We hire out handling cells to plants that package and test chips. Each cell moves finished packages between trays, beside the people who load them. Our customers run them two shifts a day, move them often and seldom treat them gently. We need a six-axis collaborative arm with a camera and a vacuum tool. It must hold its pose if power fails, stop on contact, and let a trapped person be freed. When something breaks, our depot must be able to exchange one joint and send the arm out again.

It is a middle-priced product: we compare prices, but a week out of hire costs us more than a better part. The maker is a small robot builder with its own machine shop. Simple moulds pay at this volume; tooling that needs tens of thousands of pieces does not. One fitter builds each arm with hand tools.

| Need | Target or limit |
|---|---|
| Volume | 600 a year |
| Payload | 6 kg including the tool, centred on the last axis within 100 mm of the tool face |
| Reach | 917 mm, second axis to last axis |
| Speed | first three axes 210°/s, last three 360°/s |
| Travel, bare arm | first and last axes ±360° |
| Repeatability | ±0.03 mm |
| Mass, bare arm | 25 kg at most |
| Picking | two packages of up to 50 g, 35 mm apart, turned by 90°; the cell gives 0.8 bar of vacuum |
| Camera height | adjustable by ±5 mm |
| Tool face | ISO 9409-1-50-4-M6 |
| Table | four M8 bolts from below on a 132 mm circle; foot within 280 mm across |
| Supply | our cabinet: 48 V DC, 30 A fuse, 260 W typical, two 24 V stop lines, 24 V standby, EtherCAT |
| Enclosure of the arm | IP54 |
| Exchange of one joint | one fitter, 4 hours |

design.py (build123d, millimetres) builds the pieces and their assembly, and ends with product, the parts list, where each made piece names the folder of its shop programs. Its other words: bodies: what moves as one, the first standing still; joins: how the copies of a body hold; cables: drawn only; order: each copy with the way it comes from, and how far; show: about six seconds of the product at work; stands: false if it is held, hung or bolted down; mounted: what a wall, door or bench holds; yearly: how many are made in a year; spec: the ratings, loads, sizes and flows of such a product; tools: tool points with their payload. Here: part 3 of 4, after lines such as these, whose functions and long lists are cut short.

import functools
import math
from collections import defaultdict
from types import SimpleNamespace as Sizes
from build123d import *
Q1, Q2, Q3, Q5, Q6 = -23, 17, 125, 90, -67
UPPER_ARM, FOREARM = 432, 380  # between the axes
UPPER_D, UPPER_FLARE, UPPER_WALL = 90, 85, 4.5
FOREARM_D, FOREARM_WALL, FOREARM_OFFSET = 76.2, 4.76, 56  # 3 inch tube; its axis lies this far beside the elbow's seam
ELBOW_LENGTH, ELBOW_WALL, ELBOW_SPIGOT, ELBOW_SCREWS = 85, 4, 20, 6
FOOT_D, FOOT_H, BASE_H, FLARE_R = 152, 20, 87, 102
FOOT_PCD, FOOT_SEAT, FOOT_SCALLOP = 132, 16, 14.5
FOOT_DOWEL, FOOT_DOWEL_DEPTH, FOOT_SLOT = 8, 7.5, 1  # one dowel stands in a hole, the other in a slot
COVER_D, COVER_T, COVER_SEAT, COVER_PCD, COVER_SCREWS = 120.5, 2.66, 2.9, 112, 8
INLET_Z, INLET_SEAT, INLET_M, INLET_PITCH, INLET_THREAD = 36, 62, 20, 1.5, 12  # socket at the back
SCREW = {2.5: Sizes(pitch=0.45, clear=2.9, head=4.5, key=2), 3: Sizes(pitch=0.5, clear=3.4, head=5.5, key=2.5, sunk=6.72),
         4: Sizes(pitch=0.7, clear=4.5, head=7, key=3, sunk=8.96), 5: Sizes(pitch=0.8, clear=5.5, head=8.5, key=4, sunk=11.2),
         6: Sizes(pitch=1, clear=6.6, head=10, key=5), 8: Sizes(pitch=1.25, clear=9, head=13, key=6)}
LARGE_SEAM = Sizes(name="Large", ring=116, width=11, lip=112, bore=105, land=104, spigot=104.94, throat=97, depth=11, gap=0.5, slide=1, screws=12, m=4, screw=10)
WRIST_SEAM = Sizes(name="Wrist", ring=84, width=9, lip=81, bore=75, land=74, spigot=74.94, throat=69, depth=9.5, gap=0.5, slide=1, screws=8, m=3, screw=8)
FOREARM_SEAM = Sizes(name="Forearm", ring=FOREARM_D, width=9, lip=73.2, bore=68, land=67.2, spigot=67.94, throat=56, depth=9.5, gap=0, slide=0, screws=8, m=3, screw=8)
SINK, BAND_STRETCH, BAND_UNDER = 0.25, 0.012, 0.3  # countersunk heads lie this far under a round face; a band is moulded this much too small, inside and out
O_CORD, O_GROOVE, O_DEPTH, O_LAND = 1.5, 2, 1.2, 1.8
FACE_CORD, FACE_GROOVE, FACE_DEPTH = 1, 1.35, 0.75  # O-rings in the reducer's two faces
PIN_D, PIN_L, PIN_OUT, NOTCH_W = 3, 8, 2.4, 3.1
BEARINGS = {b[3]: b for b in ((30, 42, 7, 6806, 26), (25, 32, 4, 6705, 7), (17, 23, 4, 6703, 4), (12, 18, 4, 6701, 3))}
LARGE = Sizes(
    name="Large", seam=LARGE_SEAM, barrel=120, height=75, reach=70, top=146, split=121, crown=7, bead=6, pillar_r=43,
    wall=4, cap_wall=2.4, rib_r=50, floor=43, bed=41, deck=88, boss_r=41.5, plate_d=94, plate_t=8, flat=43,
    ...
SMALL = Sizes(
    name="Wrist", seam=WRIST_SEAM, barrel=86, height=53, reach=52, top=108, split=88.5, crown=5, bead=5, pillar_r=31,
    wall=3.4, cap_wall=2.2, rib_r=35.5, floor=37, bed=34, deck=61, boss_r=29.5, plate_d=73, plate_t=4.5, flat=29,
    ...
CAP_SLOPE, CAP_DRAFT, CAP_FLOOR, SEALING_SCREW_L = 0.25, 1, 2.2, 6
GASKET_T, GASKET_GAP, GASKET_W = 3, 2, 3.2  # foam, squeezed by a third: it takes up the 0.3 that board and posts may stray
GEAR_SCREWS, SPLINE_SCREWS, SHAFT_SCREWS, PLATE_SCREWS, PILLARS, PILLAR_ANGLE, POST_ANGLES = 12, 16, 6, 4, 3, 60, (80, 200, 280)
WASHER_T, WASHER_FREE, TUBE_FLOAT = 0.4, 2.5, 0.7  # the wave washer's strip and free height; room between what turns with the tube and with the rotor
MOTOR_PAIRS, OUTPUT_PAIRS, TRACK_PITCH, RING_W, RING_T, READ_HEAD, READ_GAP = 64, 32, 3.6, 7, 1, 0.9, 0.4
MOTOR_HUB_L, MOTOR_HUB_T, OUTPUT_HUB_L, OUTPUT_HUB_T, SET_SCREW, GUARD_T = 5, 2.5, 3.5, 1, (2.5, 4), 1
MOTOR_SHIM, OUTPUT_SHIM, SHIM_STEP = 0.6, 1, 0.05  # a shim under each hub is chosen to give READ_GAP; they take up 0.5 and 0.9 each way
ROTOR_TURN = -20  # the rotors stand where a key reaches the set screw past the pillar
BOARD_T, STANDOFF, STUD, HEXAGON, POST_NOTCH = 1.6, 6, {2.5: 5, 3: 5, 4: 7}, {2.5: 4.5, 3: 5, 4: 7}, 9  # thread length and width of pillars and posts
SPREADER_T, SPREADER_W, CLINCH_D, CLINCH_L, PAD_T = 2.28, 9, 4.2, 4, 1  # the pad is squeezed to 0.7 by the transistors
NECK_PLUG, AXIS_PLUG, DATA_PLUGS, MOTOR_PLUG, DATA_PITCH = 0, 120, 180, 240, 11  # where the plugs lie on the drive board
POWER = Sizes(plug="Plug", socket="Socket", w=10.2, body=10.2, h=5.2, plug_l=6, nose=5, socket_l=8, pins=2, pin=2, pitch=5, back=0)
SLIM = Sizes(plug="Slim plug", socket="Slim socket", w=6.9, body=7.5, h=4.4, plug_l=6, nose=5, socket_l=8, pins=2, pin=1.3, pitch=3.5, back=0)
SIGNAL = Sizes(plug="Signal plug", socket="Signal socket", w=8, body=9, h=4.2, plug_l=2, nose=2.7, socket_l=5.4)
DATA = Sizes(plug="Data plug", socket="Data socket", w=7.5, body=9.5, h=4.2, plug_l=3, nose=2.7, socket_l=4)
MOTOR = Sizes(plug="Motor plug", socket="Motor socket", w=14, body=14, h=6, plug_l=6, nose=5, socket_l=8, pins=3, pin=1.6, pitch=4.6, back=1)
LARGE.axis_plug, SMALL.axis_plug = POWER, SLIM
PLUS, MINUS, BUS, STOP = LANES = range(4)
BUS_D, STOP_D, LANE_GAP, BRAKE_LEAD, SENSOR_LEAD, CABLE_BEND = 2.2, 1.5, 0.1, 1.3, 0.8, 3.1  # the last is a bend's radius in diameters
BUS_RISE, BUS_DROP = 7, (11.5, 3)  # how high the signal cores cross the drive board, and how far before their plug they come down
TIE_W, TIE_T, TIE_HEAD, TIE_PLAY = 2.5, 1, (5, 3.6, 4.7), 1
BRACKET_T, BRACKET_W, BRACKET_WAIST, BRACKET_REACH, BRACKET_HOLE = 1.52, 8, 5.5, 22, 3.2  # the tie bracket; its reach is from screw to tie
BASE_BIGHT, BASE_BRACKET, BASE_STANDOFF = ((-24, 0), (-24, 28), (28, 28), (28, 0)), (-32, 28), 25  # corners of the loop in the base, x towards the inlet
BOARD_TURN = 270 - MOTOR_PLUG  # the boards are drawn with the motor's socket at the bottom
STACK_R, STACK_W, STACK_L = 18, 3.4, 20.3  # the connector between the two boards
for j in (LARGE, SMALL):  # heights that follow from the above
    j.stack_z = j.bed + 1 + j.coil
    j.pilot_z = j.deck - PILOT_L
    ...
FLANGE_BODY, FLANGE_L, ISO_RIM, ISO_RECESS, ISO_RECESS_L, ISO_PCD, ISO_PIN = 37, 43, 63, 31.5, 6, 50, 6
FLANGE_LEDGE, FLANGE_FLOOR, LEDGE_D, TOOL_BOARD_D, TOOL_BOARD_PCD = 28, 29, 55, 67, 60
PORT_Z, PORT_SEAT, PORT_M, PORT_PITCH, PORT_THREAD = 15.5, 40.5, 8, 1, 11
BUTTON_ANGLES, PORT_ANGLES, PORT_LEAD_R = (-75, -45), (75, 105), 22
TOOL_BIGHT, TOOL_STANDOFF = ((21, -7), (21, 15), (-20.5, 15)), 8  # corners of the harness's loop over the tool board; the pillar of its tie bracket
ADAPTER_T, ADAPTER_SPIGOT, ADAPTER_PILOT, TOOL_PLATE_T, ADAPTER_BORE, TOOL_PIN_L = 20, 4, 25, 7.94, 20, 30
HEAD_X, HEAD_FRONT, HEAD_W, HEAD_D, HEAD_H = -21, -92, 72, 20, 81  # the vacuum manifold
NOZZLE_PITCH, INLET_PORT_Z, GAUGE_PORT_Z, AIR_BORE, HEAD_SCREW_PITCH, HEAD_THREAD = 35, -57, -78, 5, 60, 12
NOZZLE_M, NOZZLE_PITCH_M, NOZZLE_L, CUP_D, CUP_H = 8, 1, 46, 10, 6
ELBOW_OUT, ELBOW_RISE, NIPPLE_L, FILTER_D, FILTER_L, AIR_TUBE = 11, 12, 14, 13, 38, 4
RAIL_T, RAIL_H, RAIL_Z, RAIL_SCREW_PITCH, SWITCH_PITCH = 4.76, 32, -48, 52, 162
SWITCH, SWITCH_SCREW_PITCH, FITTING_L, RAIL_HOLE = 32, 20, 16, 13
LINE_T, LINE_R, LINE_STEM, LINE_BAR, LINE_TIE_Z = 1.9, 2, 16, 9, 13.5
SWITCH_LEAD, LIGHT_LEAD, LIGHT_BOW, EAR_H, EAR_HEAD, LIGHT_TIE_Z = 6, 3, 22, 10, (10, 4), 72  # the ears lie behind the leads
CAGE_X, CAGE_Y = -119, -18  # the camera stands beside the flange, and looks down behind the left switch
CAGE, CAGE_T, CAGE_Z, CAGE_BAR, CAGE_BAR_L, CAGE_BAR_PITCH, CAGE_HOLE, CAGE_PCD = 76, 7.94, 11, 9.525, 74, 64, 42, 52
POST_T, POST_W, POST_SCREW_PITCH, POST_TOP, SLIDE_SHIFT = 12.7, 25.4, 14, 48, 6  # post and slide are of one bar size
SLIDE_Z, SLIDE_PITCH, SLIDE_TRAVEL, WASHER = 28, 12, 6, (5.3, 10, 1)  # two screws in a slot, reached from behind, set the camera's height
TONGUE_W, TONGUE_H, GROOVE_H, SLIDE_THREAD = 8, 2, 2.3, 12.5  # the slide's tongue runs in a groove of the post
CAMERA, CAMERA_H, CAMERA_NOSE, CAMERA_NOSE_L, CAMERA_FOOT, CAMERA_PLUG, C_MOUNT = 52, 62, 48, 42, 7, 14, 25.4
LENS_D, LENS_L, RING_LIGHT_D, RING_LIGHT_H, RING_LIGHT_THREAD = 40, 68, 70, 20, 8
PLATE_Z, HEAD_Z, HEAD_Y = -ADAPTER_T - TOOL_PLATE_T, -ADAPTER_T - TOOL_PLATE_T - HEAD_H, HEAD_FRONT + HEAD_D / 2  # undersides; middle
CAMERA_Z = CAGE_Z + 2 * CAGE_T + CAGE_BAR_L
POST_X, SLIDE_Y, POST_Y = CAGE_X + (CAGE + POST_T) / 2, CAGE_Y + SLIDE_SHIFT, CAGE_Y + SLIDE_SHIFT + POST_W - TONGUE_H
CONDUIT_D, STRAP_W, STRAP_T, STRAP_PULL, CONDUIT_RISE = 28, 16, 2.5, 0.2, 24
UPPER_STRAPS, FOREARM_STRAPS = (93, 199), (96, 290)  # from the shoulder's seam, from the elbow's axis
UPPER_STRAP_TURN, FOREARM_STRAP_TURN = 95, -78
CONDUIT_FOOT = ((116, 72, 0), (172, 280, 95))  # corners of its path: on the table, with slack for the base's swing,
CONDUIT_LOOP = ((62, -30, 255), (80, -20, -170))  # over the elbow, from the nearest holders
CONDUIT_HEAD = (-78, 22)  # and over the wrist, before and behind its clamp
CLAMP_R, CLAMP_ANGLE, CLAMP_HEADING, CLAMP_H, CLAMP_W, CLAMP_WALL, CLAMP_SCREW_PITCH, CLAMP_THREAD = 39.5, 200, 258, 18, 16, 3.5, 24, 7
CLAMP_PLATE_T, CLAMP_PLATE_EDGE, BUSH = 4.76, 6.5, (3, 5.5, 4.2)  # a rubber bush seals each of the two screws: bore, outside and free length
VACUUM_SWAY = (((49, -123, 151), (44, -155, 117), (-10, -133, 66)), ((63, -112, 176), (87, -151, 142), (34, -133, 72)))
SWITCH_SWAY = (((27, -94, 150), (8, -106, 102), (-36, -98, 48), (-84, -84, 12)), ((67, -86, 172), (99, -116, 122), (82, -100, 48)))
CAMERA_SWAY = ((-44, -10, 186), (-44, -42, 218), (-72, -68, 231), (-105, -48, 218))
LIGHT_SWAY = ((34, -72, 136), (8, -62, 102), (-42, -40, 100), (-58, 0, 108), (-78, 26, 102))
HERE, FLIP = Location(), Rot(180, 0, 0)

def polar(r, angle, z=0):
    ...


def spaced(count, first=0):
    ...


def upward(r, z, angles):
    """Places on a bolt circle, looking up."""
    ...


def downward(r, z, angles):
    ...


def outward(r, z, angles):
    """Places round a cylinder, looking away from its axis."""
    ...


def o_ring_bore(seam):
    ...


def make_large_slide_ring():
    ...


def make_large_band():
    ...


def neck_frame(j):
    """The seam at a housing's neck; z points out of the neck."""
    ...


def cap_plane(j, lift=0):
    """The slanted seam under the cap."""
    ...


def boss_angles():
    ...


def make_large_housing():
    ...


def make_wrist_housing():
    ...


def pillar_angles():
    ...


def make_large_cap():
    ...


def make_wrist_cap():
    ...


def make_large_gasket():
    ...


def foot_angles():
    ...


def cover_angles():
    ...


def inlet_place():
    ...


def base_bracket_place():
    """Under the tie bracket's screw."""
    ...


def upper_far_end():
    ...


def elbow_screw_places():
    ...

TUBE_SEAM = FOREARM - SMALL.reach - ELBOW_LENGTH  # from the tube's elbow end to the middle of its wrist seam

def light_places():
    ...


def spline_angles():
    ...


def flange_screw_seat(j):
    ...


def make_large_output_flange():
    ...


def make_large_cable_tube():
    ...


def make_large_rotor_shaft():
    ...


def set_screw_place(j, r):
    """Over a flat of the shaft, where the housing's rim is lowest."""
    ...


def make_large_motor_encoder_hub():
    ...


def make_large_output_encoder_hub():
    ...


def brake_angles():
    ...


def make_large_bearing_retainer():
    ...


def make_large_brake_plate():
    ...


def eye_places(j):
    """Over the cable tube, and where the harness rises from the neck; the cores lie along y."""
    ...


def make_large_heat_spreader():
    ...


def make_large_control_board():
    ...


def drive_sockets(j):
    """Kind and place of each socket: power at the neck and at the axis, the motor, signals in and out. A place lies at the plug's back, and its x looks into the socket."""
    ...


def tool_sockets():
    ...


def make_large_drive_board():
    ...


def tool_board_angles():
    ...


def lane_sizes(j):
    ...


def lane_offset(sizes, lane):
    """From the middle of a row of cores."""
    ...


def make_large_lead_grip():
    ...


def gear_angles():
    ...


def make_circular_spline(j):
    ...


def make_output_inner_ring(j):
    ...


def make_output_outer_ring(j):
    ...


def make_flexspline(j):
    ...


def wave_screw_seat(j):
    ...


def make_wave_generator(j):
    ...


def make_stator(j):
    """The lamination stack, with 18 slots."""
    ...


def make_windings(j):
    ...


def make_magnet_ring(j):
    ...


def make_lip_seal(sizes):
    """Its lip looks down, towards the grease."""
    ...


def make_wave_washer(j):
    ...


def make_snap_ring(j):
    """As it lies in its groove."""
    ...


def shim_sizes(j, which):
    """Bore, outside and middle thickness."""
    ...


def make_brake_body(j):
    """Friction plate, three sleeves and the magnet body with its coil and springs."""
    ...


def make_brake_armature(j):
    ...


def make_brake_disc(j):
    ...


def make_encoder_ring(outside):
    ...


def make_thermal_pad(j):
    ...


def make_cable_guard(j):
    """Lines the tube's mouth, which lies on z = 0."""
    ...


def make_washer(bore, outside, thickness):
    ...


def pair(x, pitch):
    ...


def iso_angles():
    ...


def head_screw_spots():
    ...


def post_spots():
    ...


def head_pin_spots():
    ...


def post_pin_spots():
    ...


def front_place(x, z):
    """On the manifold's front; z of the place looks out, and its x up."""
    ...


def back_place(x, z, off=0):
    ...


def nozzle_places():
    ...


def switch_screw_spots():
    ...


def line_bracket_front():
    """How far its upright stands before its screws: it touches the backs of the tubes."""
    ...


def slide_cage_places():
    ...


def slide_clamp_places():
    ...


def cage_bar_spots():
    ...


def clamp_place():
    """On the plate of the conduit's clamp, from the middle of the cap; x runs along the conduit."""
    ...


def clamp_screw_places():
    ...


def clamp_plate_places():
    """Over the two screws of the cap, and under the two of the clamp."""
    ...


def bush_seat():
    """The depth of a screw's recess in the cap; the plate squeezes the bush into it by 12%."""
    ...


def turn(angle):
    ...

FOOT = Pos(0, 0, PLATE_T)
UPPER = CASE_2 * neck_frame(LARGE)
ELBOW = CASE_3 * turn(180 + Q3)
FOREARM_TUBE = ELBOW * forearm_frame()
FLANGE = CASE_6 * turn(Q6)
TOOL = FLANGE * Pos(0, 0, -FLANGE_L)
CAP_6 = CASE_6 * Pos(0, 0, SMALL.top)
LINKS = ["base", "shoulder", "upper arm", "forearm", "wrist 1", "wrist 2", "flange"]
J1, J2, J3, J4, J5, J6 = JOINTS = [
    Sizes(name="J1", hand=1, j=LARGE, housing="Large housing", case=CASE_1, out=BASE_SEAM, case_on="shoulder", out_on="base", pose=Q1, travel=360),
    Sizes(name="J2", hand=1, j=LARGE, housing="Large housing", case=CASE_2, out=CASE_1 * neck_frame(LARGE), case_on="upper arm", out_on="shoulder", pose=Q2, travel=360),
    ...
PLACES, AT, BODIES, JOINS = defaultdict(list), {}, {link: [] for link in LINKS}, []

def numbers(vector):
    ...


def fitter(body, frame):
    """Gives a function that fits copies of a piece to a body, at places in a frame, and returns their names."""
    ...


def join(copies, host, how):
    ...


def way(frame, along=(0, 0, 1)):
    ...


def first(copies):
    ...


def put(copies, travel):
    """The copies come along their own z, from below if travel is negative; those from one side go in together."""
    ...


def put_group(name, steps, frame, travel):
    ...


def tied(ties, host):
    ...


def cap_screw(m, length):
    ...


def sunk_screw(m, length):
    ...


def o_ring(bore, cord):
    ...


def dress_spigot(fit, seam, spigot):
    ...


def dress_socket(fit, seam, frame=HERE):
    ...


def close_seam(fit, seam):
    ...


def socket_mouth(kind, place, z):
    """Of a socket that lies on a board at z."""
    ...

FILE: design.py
def connect(fit, board, sockets, z, up):
    soldered, plugging = [], []
    for kind, place in sockets:
        socket = join(fit(kind.socket, socket_mouth(kind, place, z)), board, "solder")
        plug = join(fit(kind.plug, socket_mouth(kind, place, z)), socket, "press")
        soldered += socket
        plugging.append({"put": plug, "path": [way(AT[socket[0]], (0, 0, kind.nose + 0.5)), way(up, (0, 0, 30))]})
    return [{"put": soldered, "from": way(up), "travel": 10}], plugging


def stack_place(j):
    return turn(PILLAR_ANGLE) * Pos(STACK_R, 0, j.control_z + BOARD_T)


def build_joint(joint):
    j, size, deep = joint.j, joint.j.name, joint.j.top
    case, rotor, out = fitter(joint.case_on, joint.case), fitter(f"{joint.name} rotor", joint.case * turn(ROTOR_TURN)), fitter(joint.out_on, joint.out)
    housing, shaft, flange, tube = case(joint.housing), rotor(f"{size} rotor shaft"), out(f"{size} output flange"), out(f"{size} cable tube")

    def bearing(sizes, z, outer, inner):
        return outer(f"Bearing {sizes[3]} outer ring", Pos(0, 0, z)), inner(f"Bearing {sizes[3]} inner ring", Pos(0, 0, z))

    # The lip seal from the reducer's end; stator, rotor and brake plate from the cap's. The rotor passes the stator with its front bearing
    joint.stator, joint.magnets = join(case(f"{size} stator"), housing, "glue"), join(rotor(f"{size} magnet ring"), shaft, "glue")
    front, rear, support = bearing(j.front, j.front_z, case, rotor), bearing(j.rear, j.rear_z, case, rotor), bearing(j.support, j.support_z, rotor, out)
    steps = first(housing) + put(join(case(f"{size} lip seal", Pos(0, 0, j.hub_z)), housing, "press"), -deep / 2) + put(joint.stator + case(f"{size} windings"), deep)
    steps += put(case(f"{size} wave washer", Pos(0, 0, j.front_z - j.washer)), deep)
    steps += put_group(f"{joint.name} rotor", first(shaft) + put(joint.magnets, deep) + put(front[0] + join(front[1], shaft, "press"), -deep), joint.case, deep)
    steps += put(case(f"{size} brake plate"), deep) + put(case(cap_screw(3, j.plate_screw), *upward(j.boss_r, j.brake_z, boss_angles())), deep)

    # The rear bearing is pressed on while the shaft stands on its front end; the brake's screws then draw the retainer down and load the wave washer
    steps += put(rear[0] + join(rear[1], shaft, "press"), deep) + put(join(rotor(f"{size} snap ring", Pos(0, 0, j.retainer_z)), shaft, "snap"), deep / 2)
    steps += put(case(f"{size} bearing retainer", Pos(0, 0, j.retainer_z)), deep / 2)
    steps += put(case(f"{size} brake body") + case(f"{size} brake armature") + rotor(f"{size} brake disc"), deep / 2)
    steps += put(case(cap_screw(j.brake_m, j.brake_screw), *upward(j.brake_pcd / 2, j.brake_z + j.brake_l, brake_angles())), deep / 2)

    # Reducer and output flange. An O-ring in each of the reducer's faces, the lip seal and the tube's seal shut the grease in
    joint.cam, joint.flexspline, joint.spline = rotor(f"{size} wave generator"), case(f"{size} flexspline"), out(f"{size} circular spline")
    reducer = first(joint.cam + joint.flexspline + joint.spline + case(f"{size} output bearing outer ring") + out(f"{size} output bearing inner ring"))
    reducer += put(case(o_ring(j.brim_seal, FACE_CORD), Pos(0, 0, j.seat - FACE_DEPTH + FACE_CORD / 2)), 5)
    reducer += put(out(o_ring(j.spline_seal, FACE_CORD), Pos(0, 0, j.face + FACE_DEPTH - FACE_CORD / 2)), -5)
    steps += put_group(f"{joint.name} reducer", reducer, joint.case, -deep / 2)
    steps += put(case(cap_screw(j.m, j.gear_screw), *downward(j.gear_pcd / 2, j.race_z, gear_angles())), deep / 2)
    steps += put(rotor(cap_screw(2.5, 8), *downward(j.shaft_pcd / 2, wave_screw_seat(j), spaced(SHAFT_SCREWS))), 20)
    steps += put_group(f"{joint.name} output", first(flange) + put(join(tube, flange, "glue"), 20) + dress_spigot(out, j.seam, flange), joint.out, -deep)
    steps += put(out(cap_screw(j.m, j.flange_screw), *downward(j.spline_pcd / 2, flange_screw_seat(j), spline_angles())), 30)
    steps += put(join(support[0], shaft, "press") + support[1], deep / 2)
    steps += put(join(rotor(f"{size} tube seal", Pos(0, 0, j.shaft_end - j.tube_seal[2])), shaft, "press"), deep / 2)

    # Encoders. Each ring is bonded to a hub, which stops on a shim and comes off again for service.
    # A depth gauge on the control board's pillars reads the shaft's shoulder and the tube's end; with the measured heights of hub and read head, that gives each shim
    steps += put(case(f"Pillar M3x{j.pillar}", *upward(j.pillar_r, j.brake_z, pillar_angles())), deep / 2)
    steps += put(rotor(f"{size} motor shim", Pos(0, 0, j.hub_shoulder)) + out(f"{size} output shim", Pos(0, 0, j.tube_end)), 40)
    for which, fit, hub in (("motor", rotor, rotor(f"{size} motor encoder hub")), ("output", out, join(out(f"{size} output encoder hub"), tube, "press"))):
        ring = join(fit(f"{size} {which} encoder ring", Pos(0, 0, j.ring_z)), hub, "glue")
        steps += put_group(f"{joint.name} {which} encoder", first(hub) + put(ring, 10), joint.case, 40)
    steps += put(rotor("Set screw", set_screw_place(j, j.drive_flats / 2 + SET_SCREW[1])), 2 * SET_SCREW[1])
    steps += put(join(out(f"{size} cable guard", Pos(0, 0, j.lip_z + OUTPUT_HUB_T), Pos(0, 0, -j.seam.depth) * FLIP), tube, "press"), 40)

    # The control board with the read heads has pillars of its own; heat spreader, drive board and cap stand on the posts
    control, drive = (case(f"{size} {kind} board", Pos(0, 0, z) * turn(-BOARD_TURN)) for kind, z in (("control", j.control_z), ("drive", j.drive_z)))
    steps += put(case(f"Post M4x{j.post}", *upward(j.post_r, j.brake_z, POST_ANGLES)), deep / 2)
    steps += put_group(f"{joint.name} control", first(control) + put(join(case("Stack header", stack_place(j)), control, "solder"), 5), joint.case, 40)
    steps += put(case(cap_screw(3, 6), *upward(j.pillar_r, j.control_z + BOARD_T, pillar_angles())), 30)
    spreader, face = case(f"{size} heat spreader", Pos(0, 0, j.spreader_z)), j.spreader_z + SPREADER_T
    cooler = first(spreader) + put(join(case(f"Clinch standoff M3x{CLINCH_L}", *upward(j.pillar_r, j.spreader_z, pillar_angles())), spreader, "press"), -10)
    cooler += put(join(case(f"{size} thermal pad", turn(MOTOR_PLUG) * Pos(j.bridge_r, 0, face)), spreader, "glue"), 5)
    steps += put_group(f"{joint.name} spreader", cooler, joint.case, 30) + put(case(cap_screw(4, 8), *upward(j.post_r, face, POST_ANGLES)), 30)
    soldering, plugging = connect(case, drive, drive_sockets(j), j.drive_top, joint.case)
    steps += put_group(f"{joint.name} drive", first(drive) + soldering + put(join(case("Stack socket", stack_place(j)), drive, "solder"), -5), joint.case, 30)
    steps += put(case(f"Pillar M3x{STANDOFF}", *upward(j.pillar_r, j.drive_top, pillar_angles())), 30)

    if joint is not J4:
        steps += dress_socket(case, j.seam, neck_frame(j))

    # Each lead is made up with its plugs and tested, and is drawn through its tube and neck while that seam is still open.
    axis, neck_eye = (Pos(0, 0, j.spreader_z) * eye for eye in eye_places(j))
    grips = case(f"{size} lead grip", axis) + case(f"{(LARGE if joint is J4 else j).name} lead grip", neck_eye * turn(90 - 90 * joint.hand))
    joint.closing = put(join(grips, spreader, "press"), 20) + plugging
    joint.closing += put(join(case(f"{size} gasket", Location(cap_plane(j, -GASKET_GAP))), housing, "glue"), 40) + put(case(f"{size} cap"), 50)
    joint.closing += put(case("Sealing screw", *upward(j.pillar_r, j.boss_z + CAP_FLOOR, pillar_angles()[2 * (joint is J6):])), 20)  # J6's other two hold the conduit's clamp
    joint.casting = housing
    return steps


def tie_down(fit, place, screw, tie, under=False):
    """A tie bracket on its pillar, with the cores tied onto it or under it."""
    bracket, middle = fit("Tie bracket", place), place * Pos(BRACKET_REACH, 0, BRACKET_T / 2) * Rot(180 * under, 0, 0)
    steps = put(bracket, 30) + put(fit(screw, place * Pos(0, 0, BRACKET_T)), 30)
    return steps + tied(fit(tie, middle * Location(Plane.YZ) * Pos(0, BRACKET_T / 2)), bracket)


def build_base():
    on_plate, fit = fitter("base", HERE), fitter("base", FOOT)
    plate, cover_z = on_plate("Base plate"), COVER_SEAT - COVER_T
    steps = first(plate) + put(join(on_plate("Base dowel", *upward(FOOT_PCD / 2, 0, spaced(2))), plate, "press"), 20)
    base = first(fit("Base")) + put(fit("Inlet", inlet_place()), 30) + dress_socket(fit, LARGE_SEAM, Pos(0, 0, BASE_H))
    cover, foot = fit("Base cover", Pos(0, 0, cover_z)), base_bracket_place() * Pos(0, 0, cover_z)
    anchor = first(cover) + put(join(fit(f"Clinch standoff M3x{BASE_STANDOFF}", foot), cover, "press"), -BASE_STANDOFF)
    anchor += tie_down(fit, foot * Pos(0, 0, BASE_STANDOFF), cap_screw(3, 6), "Base tie")
    base += put(fit(o_ring(o_ring_bore(LARGE_SEAM), O_CORD), Pos(0, 0, COVER_SEAT + O_DEPTH - O_CORD / 2)), -10) + put_group("cover", anchor, FOOT, -40)
    base += put(fit(sunk_screw(3, 8), *downward(COVER_PCD / 2, cover_z, cover_angles())), 12)
    return steps + put_group("base", base, FOOT, 20) + put(fit(cap_screw(8, 25), *upward(FOOT_PCD / 2, FOOT_SEAT, foot_angles())), BASE_H)


def build_upper_arm():
    near, far = fitter("upper arm", UPPER), fitter("upper arm", UPPER * upper_far_end())
    arm = near("Upper arm")
    steps = put_group("upper arm", first(arm) + dress_spigot(near, LARGE_SEAM, arm) + dress_spigot(far, LARGE_SEAM, arm), UPPER, 30)
    return steps + close_seam(near, LARGE_SEAM) + put_group("J3", build_joint(J3), UPPER, 30) + close_seam(far, LARGE_SEAM)


def build_forearm():
    fit, on_tube, wrist = fitter("forearm", ELBOW), fitter("forearm", FOREARM_TUBE), fitter("forearm", FOREARM_TUBE * Pos(0, 0, TUBE_SEAM))
    elbow = fit("Elbow")
    forearm = first(elbow) + put(join(on_tube("Forearm tube"), elbow, "glue"), 30) + put(on_tube(sunk_screw(3, 8), *elbow_screw_places()), 10)
    steps = put_group("forearm", forearm + dress_socket(fit, LARGE_SEAM), ELBOW, -30) + close_seam(fit, LARGE_SEAM)
    return steps + put_group("J4", build_joint(J4) + dress_spigot(wrist, FOREARM_SEAM, J4.casting), FOREARM_TUBE, 30) + close_seam(wrist, FOREARM_SEAM)

def build_flange():
    fit = fitter("flange", FLANGE)
    flange, board = fit("Tool flange"), fit("Tool board", Pos(0, 0, -FLANGE_LEDGE))
    soldering, plugging = connect(fit, board, tool_sockets(), BOARD_T - FLANGE_LEDGE, FLANGE)
    steps = first(flange) + dress_socket(fit, WRIST_SEAM) + put_group("tool board", first(board) + soldering, FLANGE, 40)
    right, left, front = upward(TOOL_BOARD_PCD / 2, BOARD_T - FLANGE_LEDGE, tool_board_angles())
    steps += put(fit(cap_screw(2.5, 6), right, front) + fit(f"Pillar M2.5x{TOOL_STANDOFF}", left), 40)
    steps += put(join(fit("Light pipe", *light_places()), flange, "glue"), 12) + plugging
    steps += tie_down(fit, left * Pos(0, 0, TOOL_STANDOFF), cap_screw(2.5, 6), "Flange tie", under=True)
    return steps + put(fit("Button", *outward(PORT_SEAT, -PORT_Z, BUTTON_ANGLES)) + fit("Tool port", *outward(PORT_SEAT, -PORT_Z, PORT_ANGLES)), 15)


def filter_place(x):
    """Where the filter stands on its nipple."""
    return Pos(x, HEAD_FRONT - ELBOW_OUT, INLET_PORT_Z + ELBOW_RISE + NIPPLE_L)


def build_vacuum_head(fit):
    steps = first(fit("Manifold")) + put(fit("Switch rail", back_place(HEAD_X, RAIL_Z)), 10)
    steps += put(fit(cap_screw(4, 12), *[back_place(x, RAIL_Z, RAIL_T) for x in pair(HEAD_X, RAIL_SCREW_PITCH)]), 15)
    for x in pair(HEAD_X, SWITCH_PITCH):
        at = back_place(x, RAIL_Z)
        switch = first(fit("Pressure switch", at) + fit("Switch display", at) + fit("Switch keys", at)) + put(fit("Air fitting", at), 12)
        steps += put_group(f"switch at {x:g}", switch, at, -25) + put(fit(cap_screw(3, 10), *[at * Pos(*spot, RAIL_T) for spot in switch_screw_spots()]), 12)
    for x, at in zip(pair(HEAD_X, NOZZLE_PITCH), nozzle_places()):
        nozzle, elbow = fit("Nozzle", at), fit("Air elbow", front_place(x, INLET_PORT_Z))
        nipple = join(fit("Nipple", filter_place(x) * Pos(0, 0, -NIPPLE_L)), elbow, "press")
        steps += put(nozzle, 10) + put(join(fit("Suction cup", at * Pos(0, 0, NOZZLE_L)), nozzle, "press"), 5) + put(fit("Air fitting", back_place(x, GAUGE_PORT_Z)), 10)
        body = join(fit("Filter", filter_place(x)), nipple, "press")
        steps += put(elbow, 10) + put(nipple, 10) + put(body + fit("Filter collar", filter_place(x)), 10)
    return steps


def build_camera_cage():
    fit, top = fitter("camera", TOOL * Pos(CAGE_X, CAGE_Y, CAGE_Z)), CAMERA_Z - CAGE_Z
    steps = first(fit("Cage plate")) + put(fit("Ring light"), -10) + put(fit(cap_screw(3, 14), *upward(CAGE_PCD / 2, CAGE_T, iso_angles())), 15)
    steps += put(fit("Cage bar", *[Pos(*spot, CAGE_T) for spot in cage_bar_spots()]), 10) + put(fit(cap_screw(4, 16), *[Pos(*spot) * FLIP for spot in cage_bar_spots()]), 30)
    head = first(fit("Cage plate", Pos(0, 0, top - CAGE_T))) + put(fit("Camera", Pos(0, 0, top)), 10)
    head += put(fit(cap_screw(3, 14), *downward(CAGE_PCD / 2, top - CAGE_T, iso_angles())), 15) + put(fit("Lens", Pos(0, 0, top)), -15)
    steps += put_group("camera", head, TOOL, LENS_L) + put(fit(cap_screw(4, 16), *[Pos(*spot, top) for spot in cage_bar_spots()]), 20)
    on_slide = fitter("camera", TOOL * Pos(POST_X, SLIDE_Y, 0))
    steps.append({"put": on_slide("Camera slide"), "from": way(TOOL, (1, 0, 0)), "travel": 10})
    steps += put(on_slide(cap_screw(4, 20), *slide_cage_places()), 22)
    washers = on_slide("Washer M5", *[place * Pos(0, 0, POST_W - TONGUE_H) for place in slide_clamp_places()])
    clamps = on_slide(cap_screw(5, 35), *[place * Pos(0, 0, POST_W - TONGUE_H + WASHER[2]) for place in slide_clamp_places()])
    return put_group("cage", steps, TOOL, 40) + put(washers, 5) + put(clamps, 40)


def build_tool():
    fit = fitter("flange", TOOL)
    adapter, plate = fit("Tool adapter"), fit("Tool plate", Pos(0, 0, PLATE_Z))
    pins = [Pos(*spot, -ADAPTER_T - PIN_L / 2) for spot in post_pin_spots()] + [Pos(*spot, PLATE_Z + PIN_L / 2) * FLIP for spot in head_pin_spots()]
    carrier = first(plate) + put(join(fit("Clocking pin", *pins), plate, "press"), PIN_L) + put(fit("Camera post", Pos(POST_X, POST_Y, 0)), 10)
    carrier += put(fit(sunk_screw(5, 16), *[Pos(*spot, PLATE_Z + SINK) * FLIP for spot in post_spots()]), 22)
    carrier += put_group("vacuum head", build_vacuum_head(fit), TOOL, -50) + put(fit("Line bracket", Pos(HEAD_X, HEAD_Y, -ADAPTER_T)), 40)
    carrier += put(fit(cap_screw(5, 20), *[Pos(*spot, LINE_T - ADAPTER_T) for spot in head_screw_spots()]), 22)
    carrier += build_camera_cage()
    pinned = first(adapter) + put(join(fit("Tool dowel", Pos(ISO_PCD / 2, 0, ISO_PIN - TOOL_PIN_L)), adapter, "press"), TOOL_PIN_L)
    return put_group("adapter", pinned, TOOL, -10) + put_group("tool", carrier, TOOL, -10) + put(fit(cap_screw(6, 35), *downward(ISO_PCD / 2, PLATE_Z, iso_angles())), 40)


def strap_places():
    """The conduit runs up the back of the upper arm and along the top of the forearm."""
    return ([UPPER * Pos(0, 0, z) * turn(UPPER_STRAP_TURN) for z in UPPER_STRAPS],
            [FOREARM_TUBE * Pos(0, 0, x - ELBOW_LENGTH) * turn(FOREARM_STRAP_TURN) for x in FOREARM_STRAPS])


def line_ties():
    """Places of the ties on the tubes, the switches' leads and the light's lead; each line runs down along z, on the place's +y side."""
    tubes = [Pos(x, HEAD_Y - line_bracket_front(), LINE_TIE_Z) * turn(180) for x in pair(HEAD_X, NOZZLE_PITCH)]
    switches = [Pos(x, HEAD_FRONT + HEAD_D, RAIL_Z + (RAIL_H + EAR_H) / 2) * turn(180) for x in pair(HEAD_X, SWITCH_PITCH)]
    return tubes, switches, Pos(CAGE_X, CAGE_Y + CAGE_BAR / 2) * Pos(*cage_bar_spots()[-1], LIGHT_TIE_Z)


def build_dress_pack():
    steps = []
    for link, strap, host, places in zip(("upper arm", "forearm"), ("Upper arm strap", "Forearm strap"), ("Upper arm-1", "Forearm tube-1"), strap_places()):
        steps += tied(fitter(link, HERE)(strap, *places), [host])
    fit, on_tool, (cap_screws, clamp_screws), (tubes, switches, light) = fitter("wrist 2", CAP_6), fitter("flange", TOOL), clamp_plate_places(), line_ties()
    clamp = first(fit("Clamp plate")) + put(fit("Conduit clamp", clamp_place()), 10) + put(fit(sunk_screw(4, 10), *clamp_screws), 12)
    steps += put(fit("Sealing bush", *upward(SMALL.pillar_r, -bush_seat(), pillar_angles()[:2])), 10) + put_group("conduit clamp", clamp, CAP_6, 10)
    steps += put(fit(cap_screw(3, 14), *cap_screws), 20) + tied(on_tool("Tube tie", *tubes), ["Line bracket-1"]) + tied(on_tool("Switch tie", *switches), ["Switch rail-1"])
    return steps + tied(fitter("camera", TOOL)("Light tie", light), ["Cage bar-4"])


def build_robot():
    def seam_of(joint):
        return close_seam(fitter(joint.out_on, joint.out), joint.j.seam)

    steps = build_base()
    for joint in (J1, J2):
        steps += put_group(joint.name, build_joint(joint), joint.out, 30) + seam_of(joint)
    steps += build_upper_arm() + build_forearm()
    for joint, before in ((J5, J4), (J6, J5)):
        steps += put_group(joint.name, build_joint(joint), before.out, -30) + seam_of(before)
    steps += put_group("flange", build_flange(), FLANGE, -30) + seam_of(J6)
    return steps + [step for joint in JOINTS for step in joint.closing] + build_tool() + build_dress_pack()


ORDER = build_robot()


# ---------------------------------------------------------------- harness and dress pack

def bent(corners, radius):
    """Points and directions of a cable that runs through corners (body, point), bent to a radius at each."""
    points = [point for _, point in corners]
    ways = [(b - a).normalized() for a, b in zip(points, points[1:])]
    run = [(*corners[0], ways[0])]
    for (body, corner), before, after in zip(corners[1:], ways, ways[1:]):
        reach = radius * math.tan(math.radians(before.get_angle(after)) / 2)
        run += [(body, corner - before * reach, before), (body, corner + after * reach, after)]
    run.append((*corners[-1], ways[-1]))
    return [[body, numbers(p), numbers(d)] for k, (body, p, d) in enumerate(run) if k == 0 or (p - run[k - 1][1]).length > 0.6]


def on(body, frame, *points):
    return [(body, (frame * Pos(point)).position) for point in points]


def laid(body, frame, corners, radius):
    return bent(on(body, frame, *corners), radius)


def backward(run):
    return [[body, p, [-v for v in d]] for body, p, d in run[::-1]]


def beside(corners, offset):
    """Corners of a line that runs so far to the left of another."""
    ways = [(Vector(b) - Vector(a)).normalized() for a, b in zip(corners, corners[1:])]
    lefts = [Vector(-w.Y, w.X) for w in (ways[0], *ways, ways[-1])]
    return [tuple(Vector(corner) + (a + b) * (offset / (1 + a.dot(b))))[:2] for corner, a, b in zip(corners, lefts, lefts[1:])]


def lane_of(cores, lane):
    """A lane's place in the row, and the radius of its bends."""
    return lane_offset(lane_sizes(cores), lane), CABLE_BEND * lane_sizes(cores)[lane]


def signal_lift(lane):
    """At their plug the stop lines lie under EtherCAT's pairs."""
    return -lane_offset((BUS_D, STOP_D), lane - BUS)


def signal_plug(j, hand, lane):
    """Back of the plug by which the signals come in (hand -1) or go on (hand 1)."""
    return -j.data_r, hand * DATA_PITCH / 2, j.drive_top + SIGNAL.h / 2 + signal_lift(lane)


def bight(j, lane, onward):
    """A slack loop behind a cable tube, which gives way as the cores twist: corners along the way on and aside of it."""
    offset, bend = lane_of(j, PLUS)
    span = 2 * (bend - offset) + 0.2
    return beside([(0, 0), (0, j.bight), (span, j.bight), (span, 0), (onward, 0)], lane_of(j, lane)[0])


def axis_run(joint, lane, onward):
    """From the drive board through the grip and down the cable tube, in which the loose cores wind round to meet the run onward."""
    j, frame, (aside, bend) = joint.j, joint.case * turn(AXIS_PLUG), lane_of(joint.j, lane)
    start = (j.axis_plug_r, (lane - 0.5) * j.axis_plug.pitch, j.drive_top + j.axis_plug.h / 2)
    if lane >= BUS:
        start = tuple((turn(-AXIS_PLUG) * Pos(signal_plug(j, -joint.hand, lane))).position)
    run = laid(joint.case_on, frame, [start, (0, aside, start[2]), (0, aside, j.support_z)], bend)
    end = (frame.inverse() * Pos(onward[0][1])).position * aside
    twist = math.degrees(math.atan2(-end.X, end.Y))
    for share in (0.25, 0.5):
        at = frame * turn(share * twist * 4 / 3) * Pos(0, aside, j.support_z * (1 - share))
        run.append([joint.case_on, numbers(at.position), way(frame, (0, 0, -1))])
    return run + onward


def neck_run(joint, lane, cores, slack=False):
    """From the neck's mouth up past the motor and through the grip to the drive board; the signals cross over the power plug to their own."""
    j, (offset, bend) = joint.j, lane_of(cores, lane)
    z, onward = j.drive_top + POWER.h / 2, [(j.neck_plug_r, joint.hand * (lane - 0.5) * POWER.pitch, j.drive_top + POWER.h / 2)]
    if lane >= BUS:
        z, (x, y, low) = j.drive_top + BUS_RISE + signal_lift(lane), signal_plug(j, joint.hand, lane)
        onward = [(x + BUS_DROP[0], y, z), (x + BUS_DROP[1], y, low), (x, y, low)]
    rising = bight(j, lane, z - j.height) if slack else [(0, offset), (z - j.height, offset)]
    corners = [(j.neck_r, joint.hand * aside, j.height + up) for up, aside in rising]
    return laid(joint.case_on, joint.case, [(j.reach + 6, *corners[0][1:]), *corners, *onward], bend)


def base_run(lane):
    """A slack loop, which is tied down before it rises to the inlet."""
    (offset, bend), z = lane_of(LARGE, lane), COVER_SEAT - COVER_T + BASE_STANDOFF + BRACKET_T + LARGE.core / 2 + LANE_GAP
    *loop, end = beside([(0, 0), *BASE_BIGHT, (INLET_SEAT - INLET_THREAD, 0)], offset)
    return laid("base", FOOT * turn(90), [(*loop[0], BASE_H), *[(*corner, z) for corner in loop], (*end, INLET_Z)], bend)


def elbow_run(lane):
    aside = J4.hand * lane_of(LARGE, lane)[0]
    return laid("forearm", ELBOW, [(0, aside, 0), (0, aside, -FOREARM_OFFSET), (ELBOW_LENGTH, aside, -FOREARM_OFFSET)], 2 * LARGE.bend)


def tool_run(lane):
    """A slack loop over the tool board, which is tied up before it drops to the plugs."""
    offset, (kind, plug) = lane_offset(lane_sizes(SMALL)[:STOP], lane), tool_sockets()[lane == BUS]
    loop, level = beside([(0, 0), *TOOL_BIGHT, (TOOL_BIGHT[-1][0], 0)], -offset)[:-1], BOARD_T - FLANGE_LEDGE + TOOL_STANDOFF - SMALL.core / 2 - LANE_GAP
    x, y, z = plug.position + Vector(0, 0 if lane == BUS else (0.5 - lane) * SMALL.core, BOARD_T - FLANGE_LEDGE + kind.h / 2)
    aside, bend = lane_of(SMALL, lane)
    corners = [(*beside([(0, 0), TOOL_BIGHT[0]], -aside)[0], 0), *[(*corner, level) for corner in loop], (loop[-1][0], y, z), (x, y, z)]
    return laid("flange", FLANGE, corners, bend)


def harness_runs(lane):
    """One lane of the harness, from the inlet to the tool board: four large and three wrist sections. The stop lines end at J6."""
    large = [axis_run(J1, lane, base_run(lane)), axis_run(J2, lane, neck_run(J1, lane, LARGE, slack=True)),
             backward(neck_run(J2, lane, LARGE)) + neck_run(J3, lane, LARGE), axis_run(J3, lane, elbow_run(lane) + neck_run(J4, lane, LARGE))]
    wrist = [axis_run(joint, lane, neck_run(after, lane, SMALL, slack=True)) for joint, after in ((J4, J5), (J5, J6))]
    return large, wrist if lane == STOP else [*wrist, axis_run(J6, lane, tool_run(lane))]


def cable(d, finish, through):
    return {"d": d, "finish": finish, "through": through}


def harness():
    cables = []
    for lane, finish in zip(LANES, ("red plastic", "black plastic", "green plastic", "violet plastic")):
        for j, runs in zip((LARGE, SMALL), harness_runs(lane)):
            cables += [cable(lane_sizes(j)[lane], finish, run) for run in runs]
    for joint in JOINTS:
        j, coils, top = joint.j, joint.j.stator / 2 - joint.j.rim, joint.j.drive_top + MOTOR.h / 2
        leads = [(j.lead, finish, side, coils, j.lead_z) for finish, side in (("yellow plastic", -2.2), ("orange plastic", 0), ("brown plastic", 2.2))]
        leads += [(SENSOR_LEAD, "white plastic", side, coils - 0.4, j.lead_z) for side in (-3.9, 3.9)]
        leads += [(BRAKE_LEAD, "black plastic", side, j.brake / 2 - 0.6, j.brake_z + j.brake_l - 4) for side in (-5.5, 5.5)]
        for d, finish, side, start, z in leads:
            corners = [(start, side, z), (j.rise, side, z), (j.rise, side, top), (j.plug_r, side, top)]
            cables.append(cable(d, finish, laid(joint.case_on, joint.case * turn(MOTOR_PLUG), corners, j.bend)))
    for angle in BUTTON_ANGLES + PORT_ANGLES:
        corners = [(PORT_SEAT - PORT_THREAD, 0, -PORT_Z), (PORT_LEAD_R, 0, -PORT_Z), (PORT_LEAD_R, 0, BOARD_T - FLANGE_LEDGE)]
        cables.append(cable(1.6, "grey plastic", laid("flange", FLANGE * turn(angle), corners, 5.5)))
    return cables


def conduit_head():
    """Knee and end of the conduit, from the flange face."""
    return [(TOOL.inverse() * CAP_6 * clamp_place() * Pos(along, 0, CLAMP_H)).position for along in CONDUIT_HEAD]


def conduit():
    """From the table behind the base to the clamp on J6. It slides in the forearm's holders, so the wrist draws on the slack loop over the elbow."""
    (low, high), (near, far) = ([place * Pos(d / 2 + CONDUIT_RISE, 0, 0) for place in places] for places, d in zip(strap_places(), (UPPER_D, FOREARM_D)))
    corners = on("base", HERE, *CONDUIT_FOOT) + on("upper arm", low, (0, 0, -40)) + on("upper arm", high, (0, 0, 30), CONDUIT_LOOP[0])
    corners += on("forearm", near, CONDUIT_LOOP[1], (0, 0, -70)) + on("forearm", far, (0, 0, 55)) + on("wrist 2", TOOL, *conduit_head())
    return bent(corners, CABLE_BEND * CONDUIT_D)


def hanging(start, heading, sway, end, arrival, body="flange"):
    """A line that leaves the conduit and hangs in a free curve to the tool."""
    points = [Vector(p) for p in (start, *sway, end)]
    ways = [Vector(heading), *[(b - a).normalized() + (c - b).normalized() for a, b, c in zip(points, points[1:], points[2:])], Vector(arrival)]
    return [[body if k > 1 else "wrist 2", numbers((TOOL * Pos(p)).position), way(TOOL, d.normalized())] for k, (p, d) in enumerate(zip(points, ways))]


def dress_pack():
    def tied_line(d, finish, mouth, sway, tie, onward, body="flange"):
        """From a place in the conduit's mouth to its tie, and on from there."""
        start, held = end + Vector(0, 0, mouth[1]) + mouth[0] * Vector(-heading.Y, heading.X, 0), tie * Pos(0, d / 2 + LANE_GAP, TIE_W / 2)
        return cable(d, finish, hanging(start, heading, sway, held.position, down, body)[:-1] + laid(body, TOOL * held, [(0, 0, 0), *onward], CABLE_BEND * d))

    (knee, end), (tubes, switches, light), back, down = conduit_head(), line_ties(), HEAD_FRONT + HEAD_D, (0, 0, -1)
    heading, cables = (end - knee).normalized(), [cable(CONDUIT_D, "black rubber", conduit())]
    for x, tie, mouth, sway in zip(pair(HEAD_X, NOZZLE_PITCH), tubes, ((-2, 0), (3, 0)), VACUUM_SWAY):
        cables.append(tied_line(AIR_TUBE, "#55585c plastic", mouth, sway, tie, [(0, 0, filter_place(x).position.Z + FILTER_L - LINE_TIE_Z - TIE_W / 2)]))
    for x, port, tie, mouth, sway in zip(pair(HEAD_X, SWITCH_PITCH), pair(HEAD_X, NOZZLE_PITCH), switches, ((-8, 0), (8, 3)), SWITCH_SWAY):
        cables.append(tied_line(SWITCH_LEAD, "#3a3c40 plastic", mouth, sway, tie, [(0, 0, -(EAR_H + TIE_W) / 2)]))
        loop = back + FITTING_L + 22
        corners = [(port, back + FITTING_L, GAUGE_PORT_Z), (port, loop, GAUGE_PORT_Z), (x, loop, RAIL_Z), (x, back + FITTING_L, RAIL_Z)]
        cables.append(cable(AIR_TUBE, "black plastic", laid("flange", TOOL, corners, 20)))
    cables.append(cable(5, "black rubber", hanging(CAMERA_SWAY[0], (0, -0.7, 0.7), CAMERA_SWAY[1:], (CAGE_X, CAGE_Y, CAMERA_Z + CAMERA_H + CAMERA_PLUG), down, "camera")))
    inlet = Vector(CAGE_X, CAGE_Y + RING_LIGHT_D / 2, CAGE_Z - RING_LIGHT_H / 2) - (light * Pos(0, LIGHT_LEAD / 2 + LANE_GAP, TIE_W / 2)).position
    return cables + [tied_line(LIGHT_LEAD, "black rubber", (0, -7), LIGHT_SWAY, light, [(0, 0, -LIGHT_BOW), inlet + Vector(0, LIGHT_BOW), inlet], "camera")]


# ---------------------------------------------------------------- parts list

def made(folder, material, finish, **more):
    return {"folder": folder, "material": material, "finish": finish, **more}


def bought(name, material, finish, grams, threads=()):
    return {"bought": name, "material": material, "finish": finish, "grams": grams, **({"threads": list(threads)} if threads else {})}


def threads(places, m, length, pitch=None, male=False):
    """Each runs from its place down the place's z."""
    return [{"male": male, "d": m, "pitch": pitch or SCREW[m].pitch, "from": numbers(place.position), "to": numbers((place * Pos(0, 0, -length)).position)} for place in places]


WHITE, GREEN, BLACK, SILVER = "#f1f1ee paint", "#6cc72e plastic", "black anodised", "aluminium"
CAST, BAR = "aluminium A356", "aluminium 6061-T6"


def joint_pieces(j):
    size, key, grams = j.name, j.name.lower(), j.grams
    reducer = f"strain wave reducer, size {j.size} high-torque hat type on crossed rollers, {j.ratio}:1, {j.rated} N m mean and {j.peak} N m peak at most"
    motor = f"frameless torque motor {j.stator} x {j.stack}, 48 V, {j.motor_torque} N m, wound for {j.amps} A and {j.rpm} rpm, with a thermistor in the winding"
    brake = f"spring-applied brake {j.brake} x {j.brake_l}, hollow, 24 V, {j.brake_torque} N m"
    ring, seal = "magnetic encoder ring {} mm, two tracks of {} and {} pole pairs, poles {} mm wide", "rotary shaft seal {} x {} x {}, NBR"
    shim = "shim ring {:g} x {:g} x {:g}, or as measured, from a set in steps of {}"
    ring_holes = threads(downward(j.spline_pcd / 2, j.face + j.spline_w, spline_angles()), j.m, 9)
    pieces = {
        "housing": made(f"{key}_housing", CAST, WHITE), "cap": made(f"{key}_cap", "PC-ABS", GREEN), "gasket": made(f"{key}_gasket", "foam", "#e6e6e2 plastic"),
        "slide ring": made(f"{key}_slide_ring", "acetal (POM)", GREEN),
        "band": made(f"{key}_band", "silicone", GREEN), "output flange": made(f"{key}_output_flange", "aluminium 7075-T6", SILVER),
        "cable tube": made(f"{key}_cable_tube", BAR, "dark grey anodised"), "rotor shaft": made(f"{key}_rotor_shaft", "alloy steel 42CrMo4", "steel"),
        "brake plate": made(f"{key}_brake_plate", BAR, SILVER), "heat spreader": made(f"{key}_heat_spreader", "aluminium 5052-H32", SILVER),
        "bearing retainer": made(f"{key}_bearing_retainer", "aluminium 5052-H32", SILVER), "lead grip": made(f"{key}_lead_grip", "rubber NBR", "black rubber"),
        "motor encoder hub": made(f"{key}_motor_encoder_hub", BAR, SILVER), "output encoder hub": made(f"{key}_output_encoder_hub", BAR, SILVER),
        "control board": made(f"{key}_control_board", "FR4", "green"), "drive board": made(f"{key}_drive_board", "FR4", "green"),
        "circular spline": bought(reducer, "ductile iron", "steel", grams.spline), "flexspline": bought(reducer, "alloy steel", "blackened steel", grams.flexspline),
        "wave generator": bought(reducer, "bearing steel", "steel", grams.cam), "output bearing outer ring": bought(reducer, "bearing steel", "steel", grams.outer),
        "output bearing inner ring": bought(reducer, "bearing steel", "steel", grams.inner, ring_holes),
        "stator": bought(motor, "laminated silicon steel", "steel", grams.stator), "windings": bought(motor, "copper, potted", "copper", grams.windings),
        "magnet ring": bought(motor, "steel ring with neodymium magnets", "nickel", grams.magnets),
        "brake body": bought(brake, "mild steel S235", "zinc steel", grams.brake), "brake armature": bought(brake, "mild steel S235", "blackened steel", grams.armature),
        "brake disc": bought(brake, "steel hub with linings", "black plastic", grams.disc),
        "motor encoder ring": bought(ring.format(j.motor_ring, MOTOR_PAIRS, MOTOR_PAIRS - 1, j.pole), "ferrite on steel", "black plastic", grams.motor_ring),
        "output encoder ring": bought(ring.format(j.output_ring, OUTPUT_PAIRS, OUTPUT_PAIRS - 1, j.pole), "ferrite on steel", "black plastic", grams.output_ring),
        "lip seal": bought(seal.format(*j.seal), "rubber NBR", "black rubber", 2), "tube seal": bought(seal.format(*j.tube_seal), "rubber NBR", "black rubber", 0.8),
        "thermal pad": bought("thermal gap pad {} x {} x {}, insulating, self-adhesive, 3 W/mK".format(*j.pad, PAD_T), "silicone", "grey plastic", round(0.003 * j.pad[0] * j.pad[1], 1)),
        "wave washer": bought(f"wave spring washer for bearing {j.rear[3]}, {WASHER_T} thick, {WASHER_FREE} free, {j.preload} N at {j.washer}", "spring steel", "blackened steel", 0.5),
        "snap ring": bought("snap ring without lugs for a {} mm shaft, groove {}, section {} x {}".format(j.rear[0], *j.snap_ring), "spring steel", "blackened steel", grams.snap_ring),
        **{f"{which} shim": bought(shim.format(*shim_sizes(j, which), SHIM_STEP), "stainless steel 304", "stainless steel", weight)
           for which, weight in zip(("motor", "output"), grams.shims)},
        "cable guard": bought(f"cable guard, a rubber grommet for a {j.tube_bore} mm bore", "rubber NBR", "black rubber", 0.3)}
    return {f"{size} {name}": piece for name, piece in pieces.items()}


def standard_pieces():
    pieces = {name: {"bought": f"{standard} {name.split()[-1]}"} for name in PLACES
              for kind, standard in (("Cap screw", "ISO4762"), ("Washer", "ISO7089"), ("Countersunk screw", "ISO10642"), ("O-ring", "ORING"), ("Clinch standoff", "STANDOFF"))
              if name.startswith(kind)}
    for bore, outside, width, code, grams in BEARINGS.values():
        for ring, share in (("inner", 0.35), ("outer", 0.65)):
            pieces[f"Bearing {code} {ring} ring"] = bought(f"ball bearing {code}-2RS, {bore} x {outside} x {width}", "bearing steel", "steel", round(grams * share, 1))
    for kind, m, metal, weight, lengths in (("Pillar", 3, "brass", 0.18, (LARGE.pillar, SMALL.pillar, STANDOFF)), ("Pillar", 2.5, "brass", 0.15, (TOOL_STANDOFF,)),
                                            ("Post", 4, "aluminium", 0.11, (LARGE.post, SMALL.post))):
        for length in lengths:
            ends = threads([HERE], m, STUD[m], male=True) + threads([Pos(0, 0, length)], m, STUD[m])
            pieces[f"{kind} M{m}x{length}"] = bought(f"hexagon standoff M{m} x {length}, male and female", metal, metal, round(weight * length, 1), ends)
    for tie, colour in (("Base", "white"), ("Flange", "white"), ("Tube", "black"), ("Switch", "black"), ("Light", "white")):
        pieces[f"{tie} tie"] = {**bought(f"cable tie {TIE_W} x 100, nylon, 80 N ({tie.lower()})", "PA6", f"{colour} plastic", 0.3), "flexible": True}
    return {**pieces, "Set screw": {"bought": "ISO4026 M{}x{}".format(*SET_SCREW)}}


def connectors():
    pieces = {}
    for kind, what, finish, grams in ((POWER, "2 poles, 5 mm pitch, 60 V 30 A", "yellow plastic", 1.2), (SLIM, "2 poles, 3.5 mm pitch, 60 V 15 A", "yellow plastic", 0.7),
                                      (MOTOR, "3 poles of 60 V 25 A and 4 signal poles", "black plastic", 1.8), (SIGNAL, "7 poles, 1 mm pitch (Molex Pico-Clasp)", "white plastic", 0.2),
                                      (DATA, "5 poles, 1.25 mm pitch (JST GH)", "white plastic", 0.2)):
        pieces[kind.socket] = bought(f"keyed, latching board socket, side entry, {what}", "PA6", finish, grams)
        pieces[kind.plug] = bought(f"keyed, latching cable plug, crimped, {what}", "PA6", finish, grams)
    return pieces


def arm_pieces():
    port_thread = threads([HERE], PORT_M, PORT_THREAD, PORT_PITCH, True)
    return {
        "Base plate": made("base_plate", "mild steel S235", "blackened steel"), "Base": made("base", BAR, WHITE), "Base cover": made("base_cover", "aluminium 5052-H32", SILVER),
        "Upper arm": made("upper_arm", CAST, WHITE), "Elbow": made("elbow", CAST, WHITE), "Forearm tube": made("forearm_tube", BAR, WHITE),
        "Forearm band": made("forearm_band", "silicone", GREEN), "First wrist housing": made("first_wrist_housing", CAST, WHITE),
        "Tool flange": made("tool_flange", BAR, SILVER), "Tool board": made("tool_board", "FR4", "green"), "Tie bracket": made("tie_bracket", "aluminium 5052-H32", SILVER),
        "Base dowel": {"bought": f"ISO2338 {FOOT_DOWEL}x{2 * FOOT_DOWEL}"}, "Clocking pin": {"bought": f"ISO2338 {PIN_D}x{PIN_L}"},
        "Inlet": bought("circular hybrid panel connector M23, 48 V 30 A, two stop lines and screened EtherCAT, IP67, with its sealing ring", "brass", "nickel", 55, threads([HERE], INLET_M, INLET_THREAD, INLET_PITCH, True)),
        "Sealing screw": bought("sealing socket screw M3 x 6, with an O-ring under its head and a nylon patch", "stainless steel 304", "stainless steel", 0.7, threads([HERE], 3, SEALING_SCREW_L, male=True)),
        "Stack header": bought("floating board-to-board header 2 x 16, 1.27 mm", "PA6", "black plastic", 0.4),
        "Stack socket": bought("board-to-board socket 2 x 16, 1.27 mm", "PA6", "black plastic", 0.4),
        "Button": bought("panel push button 8 mm, momentary, 24 V 0.5 A, IP65, with its sealing ring", "stainless steel 304", "stainless steel", 4, port_thread),
        "Tool port": bought("circular panel connector M8, 8 pins, 24 V 1.5 A, IP67, with its sealing ring", "brass", "nickel", 4, port_thread),
        "Light pipe": bought("light pipe 3 mm", "PC", "#5a8cff plastic", 0.1)}


def tool_pieces():
    m5, switch, vacuum_filter = threads([HERE], 5, 4, male=True), "digital vacuum switch 32 mm, 24 V, M5 port", "in-line vacuum filter for 4 mm tube"
    return {
        "Tool adapter": made("tool_adapter", BAR, SILVER), "Tool plate": made("tool_plate", BAR, BLACK), "Manifold": made("manifold", BAR, "dark grey anodised"),
        "Switch rail": made("switch_rail", BAR, SILVER), "Camera post": made("camera_post", BAR, BLACK), "Camera slide": made("camera_slide", BAR, BLACK),
        "Cage plate": made("cage_plate", BAR, BLACK), "Cage bar": made("cage_bar", BAR, BLACK), "Tool dowel": {"bought": f"ISO2338 {ISO_PIN}x{TOOL_PIN_L}"},
        "Line bracket": made("line_bracket", "aluminium 5052-H32", BLACK), "Clamp plate": made("clamp_plate", BAR, BLACK),
        "Conduit clamp": bought(f"conduit clamp with a hinged lid, for {CONDUIT_D} mm conduit, two M4 inserts", "PA6", "black plastic", 12, threads(clamp_screw_places(), 4, CLAMP_THREAD)),
        "Sealing bush": bought("rubber sleeve {} x {} x {}".format(*BUSH), "rubber NBR", "black rubber", 0.1),
        "Camera": bought("industrial camera, C mount, power over Ethernet by a screw-locked M12 plug, 3 W", "aluminium", BLACK, 120, threads(downward(CAGE_PCD / 2, 0, iso_angles()), 3, CAMERA_FOOT) + threads([FLIP], C_MOUNT, 6, 0.794)),
        "Lens": bought("C mount lens, 25 mm", "aluminium and glass", BLACK, 80, threads([FLIP], C_MOUNT, 4, 0.794, True)),
        "Ring light": bought("LED ring light 70 mm, 24 V 4 W", "aluminium", BLACK, 90, threads(upward(CAGE_PCD / 2, 0, iso_angles()), 3, RING_LIGHT_THREAD)),
        "Pressure switch": bought(switch, "PBT-GF30", "#e6e2d6 plastic", 40, threads([HERE], 5, 6) + threads([Pos(*at) for at in switch_screw_spots()], 3, 6)),
        "Switch display": bought(switch, "PC", "#2a2024 plastic", 0.5), "Switch keys": bought(switch, "silicone", "#6c9be0 plastic", 0.2),
        "Air fitting": bought("push-in fitting M5 for 4 mm tube", "brass", "nickel", 7, m5), "Air elbow": bought("push-in elbow M5 for 4 mm tube", "PBT", "#d8d8d4 plastic", 5, m5),
        "Nipple": bought("plug-in double nipple, 4 mm", "brass", "brass", 7),
        "Filter": bought(vacuum_filter, "PC", "#dcdcdc plastic", 5), "Filter collar": bought(vacuum_filter, "acetal (POM)", "#3c6cf0 plastic", 0.4),
        "Nozzle": bought("sprung suction cup holder M8 x 1, with its sealing washer", "stainless steel 304", "blackened steel", 18, threads([HERE], NOZZLE_M, 7, NOZZLE_PITCH_M, True)),
        "Suction cup": bought("suction cup 10 mm, antistatic", "silicone", "#c89a48 plastic", 0.3),
        "Upper arm strap": bought("hook-and-loop strap with a loop that grips the conduit, for a 90 mm link", "fabric", "black fabric", 25),
        "Forearm strap": bought("hook-and-loop strap with a loop that guides the conduit, for a 76 mm link", "fabric", "black fabric", 22)}


def axes():
    """Each axis, with the rotor that follows it through the reducer."""
    joints, couples, drives = [], [], []
    for joint, fixed, moves in zip(JOINTS, LINKS, LINKS[1:]):
        j, rotor, line = joint.j, f"{joint.name} rotor", {"type": "hinge", "at": numbers(joint.case.position), "axis": way(joint.case)}
        joints += [{"name": joint.name, "on": fixed, "moves": moves, **line, "range": [-joint.travel - joint.pose, joint.travel - joint.pose]},
                   {"name": rotor, "on": joint.case_on, "moves": rotor, **line}]
        ratio, driven = (j.ratio + 1, joint.spline) if joint.case_on == fixed else (-j.ratio - 1, joint.flexspline)  # the circular spline is the output
        couples.append({"follows": rotor, "drive": joint.name, "ratio": ratio, "between": joint.cam + driven, "unit": True})
        drives.append({"joint": joint.name, "by": joint.stator + joint.magnets, "rated": j.rated, "peak": j.peak, "speed": j.speed, "brake": True})
    joints.append({"name": "camera height", "type": "slide", "on": "flange", "moves": "camera", "at": numbers((TOOL * Pos(POST_X, SLIDE_Y, SLIDE_Z)).position),
                   "axis": way(TOOL), "range": [-SLIDE_TRAVEL, SLIDE_TRAVEL], "holds_by": ["Camera slide-1", "Camera post-1"]})
    return {"joints": joints, "couples": couples, "drives": drives}


def move(seconds, base=0, shoulder=0, elbow=0, tilt=0, lean=0, spin=0):
    return {"move": {"J1": base, "J2": shoulder, "J3": elbow, "J4": shoulder + elbow + tilt, "J5": lean, "J6": spin}, "seconds": seconds}


def over(seconds, base, out, up, spin):
    wrist = polar(UPPER_ARM, Q2) + polar(FOREARM, Q2 + Q3) + Vector(up, out)
    elbow = math.acos((wrist.length**2 - UPPER_ARM**2 - FOREARM**2) / (2 * UPPER_ARM * FOREARM))
    shoulder = math.atan2(wrist.Y, wrist.X) - math.atan2(FOREARM * math.sin(elbow), UPPER_ARM + FOREARM * math.cos(elbow))
    return move(seconds, base, round(math.degrees(shoulder) - Q2, 1), round(math.degrees(elbow) - Q3, 1), spin=spin)

def dip(seconds, base, out, spin):
    return [over(seconds, base, out, 70, spin), over(0.35, base, out, -15, spin), over(0.35, base, out, 70, spin)]


def copies(name, piece):
    return [place * piece for place in PLACES[name]]


if __name__ == "__main__":
    assembly = Compound(children=[
        *copies("Large housing", make_large_housing()),  # Large housing
        *copies("Large cap", make_large_cap()),  # Large cap
        *copies("Large gasket", make_large_gasket()),  # Large gasket
        *copies("Large band", make_large_band()),  # Large band
        *copies("Large slide ring", make_large_slide_ring()),  # Large slide ring
        *copies("Large output flange", make_large_output_flange()),  # Large output flange
        *copies("Large cable tube", make_large_cable_tube()),  # Large cable tube
        *copies("Large rotor shaft", make_large_rotor_shaft()),  # Large rotor shaft
        *copies("Large brake plate", make_large_brake_plate()),  # Large brake plate
        *copies("Large motor encoder hub", make_large_motor_encoder_hub()),  # Large motor encoder hub
        *copies("Large output encoder hub", make_large_output_encoder_hub()),  # Large output encoder hub
        *copies("Large heat spreader", make_large_heat_spreader()),  # Large heat spreader
        *copies("Large bearing retainer", make_large_bearing_retainer()),  # Large bearing retainer
        *copies("Large lead grip", make_large_lead_grip()),  # Large lead grip
        *copies("Large control board", make_large_control_board()),  # Large control board
        *copies("Large drive board", make_large_drive_board()),  # Large drive board
        *copies("Large circular spline", make_circular_spline(LARGE)),  # Large circular spline
        *copies("Large flexspline", make_flexspline(LARGE)),  # Large flexspline
        *copies("Large wave generator", make_wave_generator(LARGE)),  # Large wave generator
        *copies("Large output bearing outer ring", make_output_outer_ring(LARGE)),  # Large output bearing outer ring
        *copies("Large output bearing inner ring", make_output_inner_ring(LARGE)),  # Large output bearing inner ring
        *copies("Large stator", make_stator(LARGE)),  # Large stator
        *copies("Large windings", make_windings(LARGE)),  # Large windings
        *copies("Large magnet ring", make_magnet_ring(LARGE)),  # Large magnet ring
        *copies("Large brake body", make_brake_body(LARGE)),  # Large brake body
        *copies("Large brake armature", make_brake_armature(LARGE)),  # Large brake armature
        *copies("Large brake disc", make_brake_disc(LARGE)),  # Large brake disc
        *copies("Large motor encoder ring", make_encoder_ring(LARGE.motor_ring)),  # Large motor encoder ring
        *copies("Large output encoder ring", make_encoder_ring(LARGE.output_ring)),  # Large output encoder ring
        *copies("Large lip seal", make_lip_seal(LARGE.seal)),  # Large lip seal
        *copies("Large tube seal", make_lip_seal(LARGE.tube_seal)),  # Large tube seal
        *copies("Large thermal pad", make_thermal_pad(LARGE)),  # Large thermal pad
        *copies("Large wave washer", make_wave_washer(LARGE)),  # Large wave washer
        *copies("Large snap ring", make_snap_ring(LARGE)),  # Large snap ring
        *copies("Large motor shim", make_washer(*shim_sizes(LARGE, "motor"))),  # Large motor shim
        *copies("Large output shim", make_washer(*shim_sizes(LARGE, "output"))),  # Large output shim
        *copies("Large cable guard", make_cable_guard(LARGE)),  # Large cable guard
        *copies("Wrist housing", make_wrist_housing()),  # Wrist housing
        *copies("Wrist cap", make_wrist_cap()),  # Wrist cap
